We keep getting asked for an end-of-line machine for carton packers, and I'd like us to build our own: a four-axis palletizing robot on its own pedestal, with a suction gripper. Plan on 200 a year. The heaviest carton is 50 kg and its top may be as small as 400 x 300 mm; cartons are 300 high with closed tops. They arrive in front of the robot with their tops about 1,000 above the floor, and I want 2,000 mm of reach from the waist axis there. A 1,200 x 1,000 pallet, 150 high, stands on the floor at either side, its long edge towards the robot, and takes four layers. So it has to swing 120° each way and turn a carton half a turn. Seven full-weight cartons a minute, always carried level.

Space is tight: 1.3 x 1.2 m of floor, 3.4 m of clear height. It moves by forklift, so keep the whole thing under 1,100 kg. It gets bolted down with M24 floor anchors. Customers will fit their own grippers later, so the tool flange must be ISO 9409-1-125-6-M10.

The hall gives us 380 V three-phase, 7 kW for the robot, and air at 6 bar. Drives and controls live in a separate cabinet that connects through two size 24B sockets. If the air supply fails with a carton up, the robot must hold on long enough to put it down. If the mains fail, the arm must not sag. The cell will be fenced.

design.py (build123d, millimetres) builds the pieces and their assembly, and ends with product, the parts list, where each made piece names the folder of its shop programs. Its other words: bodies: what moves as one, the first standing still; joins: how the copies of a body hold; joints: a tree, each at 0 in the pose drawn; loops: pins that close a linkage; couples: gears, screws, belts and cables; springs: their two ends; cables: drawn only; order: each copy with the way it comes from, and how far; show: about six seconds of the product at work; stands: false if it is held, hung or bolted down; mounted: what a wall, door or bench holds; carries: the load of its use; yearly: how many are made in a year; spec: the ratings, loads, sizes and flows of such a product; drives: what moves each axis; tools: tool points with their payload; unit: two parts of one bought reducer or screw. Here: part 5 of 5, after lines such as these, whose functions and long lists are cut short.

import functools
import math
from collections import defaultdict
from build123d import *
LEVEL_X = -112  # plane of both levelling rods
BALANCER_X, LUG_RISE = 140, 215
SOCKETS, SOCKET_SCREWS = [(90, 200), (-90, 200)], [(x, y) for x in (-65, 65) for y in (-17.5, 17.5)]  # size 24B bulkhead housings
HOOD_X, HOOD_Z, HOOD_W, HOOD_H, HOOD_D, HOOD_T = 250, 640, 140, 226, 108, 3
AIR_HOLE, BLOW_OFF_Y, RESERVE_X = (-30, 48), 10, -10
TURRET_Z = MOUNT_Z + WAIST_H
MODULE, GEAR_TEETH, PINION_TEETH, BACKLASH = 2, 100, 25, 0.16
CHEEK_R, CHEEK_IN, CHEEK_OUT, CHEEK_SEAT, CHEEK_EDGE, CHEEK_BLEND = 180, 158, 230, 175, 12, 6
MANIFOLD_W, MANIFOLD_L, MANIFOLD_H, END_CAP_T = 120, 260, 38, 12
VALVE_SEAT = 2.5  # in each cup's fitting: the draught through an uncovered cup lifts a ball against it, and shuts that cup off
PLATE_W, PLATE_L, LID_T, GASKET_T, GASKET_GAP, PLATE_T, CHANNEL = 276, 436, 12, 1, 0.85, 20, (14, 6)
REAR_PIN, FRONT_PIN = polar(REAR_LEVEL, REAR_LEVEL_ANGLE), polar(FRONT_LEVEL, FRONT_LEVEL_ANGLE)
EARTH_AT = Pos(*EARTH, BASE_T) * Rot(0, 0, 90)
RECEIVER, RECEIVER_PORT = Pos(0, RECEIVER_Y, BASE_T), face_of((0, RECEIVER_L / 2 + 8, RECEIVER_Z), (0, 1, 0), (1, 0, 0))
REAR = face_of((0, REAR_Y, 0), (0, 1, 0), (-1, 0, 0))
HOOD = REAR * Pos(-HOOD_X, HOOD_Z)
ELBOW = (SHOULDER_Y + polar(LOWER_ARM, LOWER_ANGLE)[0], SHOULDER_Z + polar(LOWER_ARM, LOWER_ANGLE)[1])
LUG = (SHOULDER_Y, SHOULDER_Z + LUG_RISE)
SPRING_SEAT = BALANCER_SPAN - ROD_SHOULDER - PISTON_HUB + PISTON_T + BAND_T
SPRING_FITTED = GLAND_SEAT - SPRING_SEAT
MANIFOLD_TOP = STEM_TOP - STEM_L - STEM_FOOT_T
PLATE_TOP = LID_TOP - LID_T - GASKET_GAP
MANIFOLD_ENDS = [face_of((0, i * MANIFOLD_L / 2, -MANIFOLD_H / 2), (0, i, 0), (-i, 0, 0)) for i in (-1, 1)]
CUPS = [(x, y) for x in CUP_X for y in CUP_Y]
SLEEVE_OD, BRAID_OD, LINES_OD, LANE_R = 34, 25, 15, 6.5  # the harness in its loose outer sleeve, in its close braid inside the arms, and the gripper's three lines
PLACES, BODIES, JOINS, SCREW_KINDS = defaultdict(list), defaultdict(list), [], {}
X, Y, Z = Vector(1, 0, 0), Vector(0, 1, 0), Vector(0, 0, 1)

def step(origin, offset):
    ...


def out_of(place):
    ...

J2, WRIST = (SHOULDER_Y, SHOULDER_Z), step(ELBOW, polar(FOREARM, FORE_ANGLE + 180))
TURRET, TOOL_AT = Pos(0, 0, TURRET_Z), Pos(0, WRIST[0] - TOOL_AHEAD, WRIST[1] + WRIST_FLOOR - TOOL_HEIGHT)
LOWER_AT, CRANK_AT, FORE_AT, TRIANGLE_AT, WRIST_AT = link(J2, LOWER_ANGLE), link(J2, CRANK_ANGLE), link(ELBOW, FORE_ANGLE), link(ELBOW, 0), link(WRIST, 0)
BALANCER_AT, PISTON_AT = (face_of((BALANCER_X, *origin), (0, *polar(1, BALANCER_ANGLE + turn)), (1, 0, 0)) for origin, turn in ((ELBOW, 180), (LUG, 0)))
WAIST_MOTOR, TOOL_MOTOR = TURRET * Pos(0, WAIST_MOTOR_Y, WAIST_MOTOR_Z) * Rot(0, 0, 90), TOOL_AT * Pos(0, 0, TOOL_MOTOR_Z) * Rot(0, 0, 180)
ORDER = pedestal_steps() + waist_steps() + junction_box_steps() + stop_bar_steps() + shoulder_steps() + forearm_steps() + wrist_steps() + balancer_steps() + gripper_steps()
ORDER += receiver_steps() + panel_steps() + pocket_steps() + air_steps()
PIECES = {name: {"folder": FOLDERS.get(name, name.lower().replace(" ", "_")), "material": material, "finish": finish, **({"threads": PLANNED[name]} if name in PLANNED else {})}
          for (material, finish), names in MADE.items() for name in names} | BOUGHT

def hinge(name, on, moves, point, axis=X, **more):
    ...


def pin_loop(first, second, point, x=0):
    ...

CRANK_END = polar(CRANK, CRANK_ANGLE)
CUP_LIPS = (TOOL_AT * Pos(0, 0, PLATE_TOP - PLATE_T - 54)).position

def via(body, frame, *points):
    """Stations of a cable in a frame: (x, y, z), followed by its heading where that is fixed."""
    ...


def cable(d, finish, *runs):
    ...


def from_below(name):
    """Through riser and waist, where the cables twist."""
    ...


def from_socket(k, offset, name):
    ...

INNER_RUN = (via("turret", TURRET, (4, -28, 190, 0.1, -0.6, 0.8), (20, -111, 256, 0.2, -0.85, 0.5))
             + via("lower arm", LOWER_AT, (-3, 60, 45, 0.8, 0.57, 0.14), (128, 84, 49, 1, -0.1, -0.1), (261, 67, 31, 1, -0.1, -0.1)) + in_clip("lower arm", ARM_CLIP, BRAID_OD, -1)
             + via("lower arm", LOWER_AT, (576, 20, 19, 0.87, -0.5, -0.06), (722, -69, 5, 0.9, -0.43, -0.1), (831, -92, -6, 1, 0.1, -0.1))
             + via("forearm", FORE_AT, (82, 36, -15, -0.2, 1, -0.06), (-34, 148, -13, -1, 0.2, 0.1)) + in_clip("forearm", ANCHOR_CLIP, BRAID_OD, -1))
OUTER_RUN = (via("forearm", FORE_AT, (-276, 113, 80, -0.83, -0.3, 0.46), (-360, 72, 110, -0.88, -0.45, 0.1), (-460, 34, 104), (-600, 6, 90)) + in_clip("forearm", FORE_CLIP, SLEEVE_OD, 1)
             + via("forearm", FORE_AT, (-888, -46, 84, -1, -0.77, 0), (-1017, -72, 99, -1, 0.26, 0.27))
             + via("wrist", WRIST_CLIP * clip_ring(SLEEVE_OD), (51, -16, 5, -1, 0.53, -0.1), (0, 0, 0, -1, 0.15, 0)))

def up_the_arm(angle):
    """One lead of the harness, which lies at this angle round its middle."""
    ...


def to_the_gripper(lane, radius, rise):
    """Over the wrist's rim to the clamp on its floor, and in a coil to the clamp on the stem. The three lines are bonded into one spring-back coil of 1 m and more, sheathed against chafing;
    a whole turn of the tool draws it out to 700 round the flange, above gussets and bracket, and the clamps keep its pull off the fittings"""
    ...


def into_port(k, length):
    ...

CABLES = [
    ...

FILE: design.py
    cable(8, "black rubber", via("frame", HOOD * Pos(*AIR_HOLE), (0, 0, HOOD_T, 0, 0, -1), (45, 0, -40, 1, 0, 0), (200, 40, -90), (255, 90, -280)), from_below("air"), up_the_arm(75),
          via("wrist", WRIST_AT, (-101, 19, 108, -0.58, 0.74, -0.34)), to_the_gripper(180, 32, 0),
          via("tool", TOOL_AT, (-80, 150, MANIFOLD_TOP - 4, 0, 0.85, -0.5), (-40, 198, MANIFOLD_TOP - 19, 1, 0, 0), (0, MANIFOLD_L / 2 + END_CAP_T + 16, MANIFOLD_TOP - MANIFOLD_H / 2, 0, -1, 0))),
    cable(6, "black rubber", via("frame", HOOD * Pos(*AIR_HOLE) * Pos(0, BLOW_OFF_Y), (0, 0, HOOD_T, 0, 0, -1), (45, 0, -40, 1, 0, 0), (200, 44, -90), (262, 100, -290)), from_below("blow-off"), up_the_arm(5),
          via("wrist", WRIST_AT, (-94, 17, 111, -0.35, 0.84, -0.4)), to_the_gripper(50, 25, 3), into_port(1, 30)),
    cable(5, "grey rubber", from_socket(1, -5, "switch"), up_the_arm(295), via("wrist", WRIST_AT, (-108, 18, 116)), to_the_gripper(-50, 25, -3), into_port(0, 56)),
    cable(5, "grey rubber", via("frame", REAR * Pos(*SOCKETS[1]), (-30, 0, -14, 0, 0, -1), (-50, 60, -45)), via("frame", HOOD * Pos(*AIR_HOLE), (40, -120, -42), (0, -9, HOOD_T, 0, 0, 1))),
    cable(5, "#9bb320 rubber", via("frame", REAR * Pos(*SOCKETS[0]), (-50, -8, -14, 0, 0, -1), (-35, -90, -55)), via("frame", EARTH_AT, (22, 0, 3, -1, 0, 0))),
    cable(8, "black rubber", via("frame", HOOD * Pos(*AIR_HOLE) * Pos(RESERVE_X, 0), (0, 0, HOOD_T, 0, 0, -1), (0, -45, -42, 0, -1, 0), (110, -260, -45), (260, -500, -120)),
          via("frame", RECEIVER * RECEIVER_PORT, (0, 0, 16, 0, 0, -1))),
    cable(BRAID_OD, "black fabric", INNER_RUN, OUTER_RUN[:1]),
    cable(SLEEVE_OD, "#a9a6b6 fabric", OUTER_RUN),
]

product = {
    "name": "Four-axis palletizing robot, 50 kg, on its pedestal",
    "yearly": 200,
    "pieces": PIECES,
    "bodies": dict(BODIES),
    "joins": JOINS,
    "joints": [
        hinge("waist", "frame", "turret", (0, 0, TURRET_Z), Z, range=[-150, 150]),
        # The controller also keeps lower arm and forearm between 30 and 153 degrees apart, so these two ranges don't hold in every pairing
        hinge("shoulder", "turret", "lower arm", (0, *J2), range=[-15, 97]),  # 32 degrees back to 80 forward
        hinge("elbow", "turret", "crank", (0, *J2), range=[-35, 88], after={"shoulder": 67}),  # forearm 13 degrees up to 110 down
        hinge("forearm pivot", "lower arm", "forearm", (0, *ELBOW)),
        hinge("crank pin", "crank", "drive rod", (0, *step(J2, CRANK_END))),
        hinge("triangle pivot", "forearm", "triangle", (LEVEL_X, *ELBOW)),
        hinge("rear rod pin", "turret", "rear rod", (LEVEL_X, *step(J2, REAR_PIN))),
        hinge("upper rod pin", "triangle", "upper rod", (LEVEL_X, *step(ELBOW, FRONT_PIN))),
        hinge("wrist pivot", "forearm", "wrist", (0, *WRIST)),
        hinge("tool", "wrist", "tool", TOOL_AT.position, Z, range=[-360, 360]),
        hinge("balancer pin", "forearm", "balancer", (BALANCER_X, *ELBOW)),
        {"name": "balancer stroke", "type": "slide", "on": "balancer", "moves": "balancer rod", "at": [BALANCER_X, *LUG], "axis": list(out_of(BALANCER_AT)), "range": [-13, 193]},
        hinge("centre gear", "turret", "centre gear", (0, 0, TURRET_Z), Z),
        hinge("waist rotor", "turret", "waist rotor", WAIST_MOTOR.position, Z),
        hinge("shoulder rotor", "turret", "shoulder rotor", (CHEEK_OUT, *J2)),
        hinge("elbow rotor", "turret", "elbow rotor", (-CHEEK_OUT, *J2)),
        hinge("tool rotor", "wrist", "tool rotor", TOOL_MOTOR.position, Z),
    ],
    "loops": [
        pin_loop("drive rod", "forearm", step(ELBOW, CRANK_END)),
        pin_loop("rear rod", "triangle", step(ELBOW, REAR_PIN), LEVEL_X),
        pin_loop("upper rod", "wrist", step(WRIST, FRONT_PIN), LEVEL_X),
        pin_loop("balancer rod", "turret", LUG, BALANCER_X),
    ],
    "couples": [
        {"follows": "centre gear", "drive": "waist", "ratio": -36.75, "between": ["Waist reducer sleeve-1", "Waist reducer carrier-1"], "unit": True},
        {"follows": "waist rotor", "drive": "centre gear", "ratio": -GEAR_TEETH / PINION_TEETH, "between": ["Waist pinion-1", "Centre gear-1"]},
        {"follows": "shoulder rotor", "drive": "shoulder", "ratio": 171, "between": ["Shoulder input gear-1", "Shoulder reducer carrier-1"], "unit": True},
        {"follows": "elbow rotor", "drive": "elbow", "ratio": 171, "between": ["Elbow input gear-1", "Elbow reducer carrier-1"], "unit": True},
        {"follows": "tool rotor", "drive": "tool", "ratio": 81, "between": ["Tool input gear-1", "Tool reducer carrier-1"], "unit": True},
    ],
    # Within the controller's limit, weight and payload ask 1,370 N m of the shoulder (the balancer gives up to 310 of it) and 1,000 of the elbow: the parallelograms share the arm's moment between them
    # The controller keeps the radius within 2,000. With 50 kg it lifts at 2 m/s2 at most, and holds swing and path together to 2.3 m/s2 sideways, on the stop's ramp too. A steady swing uses 1.5 of it at most (50 degrees a second at full reach)
    # At friction 0.5 the carton then asks 820 N of the 2,030 that 42 covered cups give at 60 kPa, and the corner cups keep 2.0 against lifting off; weight, lift and swing tip the waist reducer with 3,400 N m at most. Full speed is for the way back
    "drives": [  # rated: motor torque x ratio x 0.8, or the reducer's rating where that is less; it holds to the motor's rated speed. speed: 3,000 rpm at the motor, for the moments of a move
        {"joint": "waist", "by": ["Motor 130-1", "Rotor 130-1"], "rated": 1120, "peak": 2940, "speed": 120, "brake": True},
        {"joint": "shoulder", "by": ["Motor 180-1", "Rotor 180-1"], "rated": 1560, "peak": 3900, "speed": 105, "brake": True},
        {"joint": "elbow", "by": ["Motor 130-2", "Rotor 130-2"], "rated": 1300, "peak": 3900, "speed": 105, "brake": True},
        {"joint": "tool", "by": ["Motor 80-1", "Rotor 80-1"], "rated": 150, "peak": 410, "speed": 220, "brake": True},
    ],
    "tools": [{"on": "Cup plate-1", "at": list(CUP_LIPS), "payload_kg": 50}],
    "springs": [{"copy": "Balancer spring-1", "from": ["balancer rod", list((BALANCER_AT * Pos(0, 0, SPRING_SEAT)).position)],
                 "to": ["balancer", list((BALANCER_AT * Pos(0, 0, SPRING_SEAT + SPRING_FITTED)).position)]}],
    "cables": CABLES,
    "order": ORDER,
    "show": [  # down to the conveyor, lift, swing over the pallet while the carton is turned, set down, and back
        {"move": {"shoulder": 58, "elbow": 42}, "seconds": 0.9},
        {"move": {"shoulder": 22, "elbow": 5}, "seconds": 1.2},
        {"move": {"waist": 90, "tool": -180, "shoulder": 35, "elbow": -12}, "seconds": 2.6},
        {"move": {"shoulder": 62, "elbow": 24}, "seconds": 1.3},
        {"move": {"shoulder": 20, "elbow": -10}, "seconds": 0.7},
        {"move": {"waist": 0, "tool": 0, "shoulder": 0, "elbow": 0}, "seconds": 1.3},
    ],
    "stands": False,
    "mounted": ["Base plate-1"],
    "carries": [{"on": ["Cup plate-1"], "newtons": 500}],
    "spec": {"grams": 980000, "volts": 380, "watts": 7000,
             "flows": [{"of": "air", "bar": 6, "bore": 6, **{end: list((TOOL_AT * Pos(0, 0, MANIFOLD_TOP) * MANIFOLD_ENDS[k] * Pos(0, 0, END_CAP_T + 10)).position) for k, end in enumerate(("out", "in"))}},
                       {"of": "air", "bar": 0.6, "bore": VALVE_SEAT, "in": list((TOOL_AT * Pos(*CUPS[0], PLATE_TOP - PLATE_T - 18)).position),  # the vacuum, from a corner cup to the silencer
                        "out": list((TOOL_AT * Pos(0, 0, MANIFOLD_TOP) * MANIFOLD_ENDS[0] * Pos(0, 0, END_CAP_T + 10)).position)}]},
}
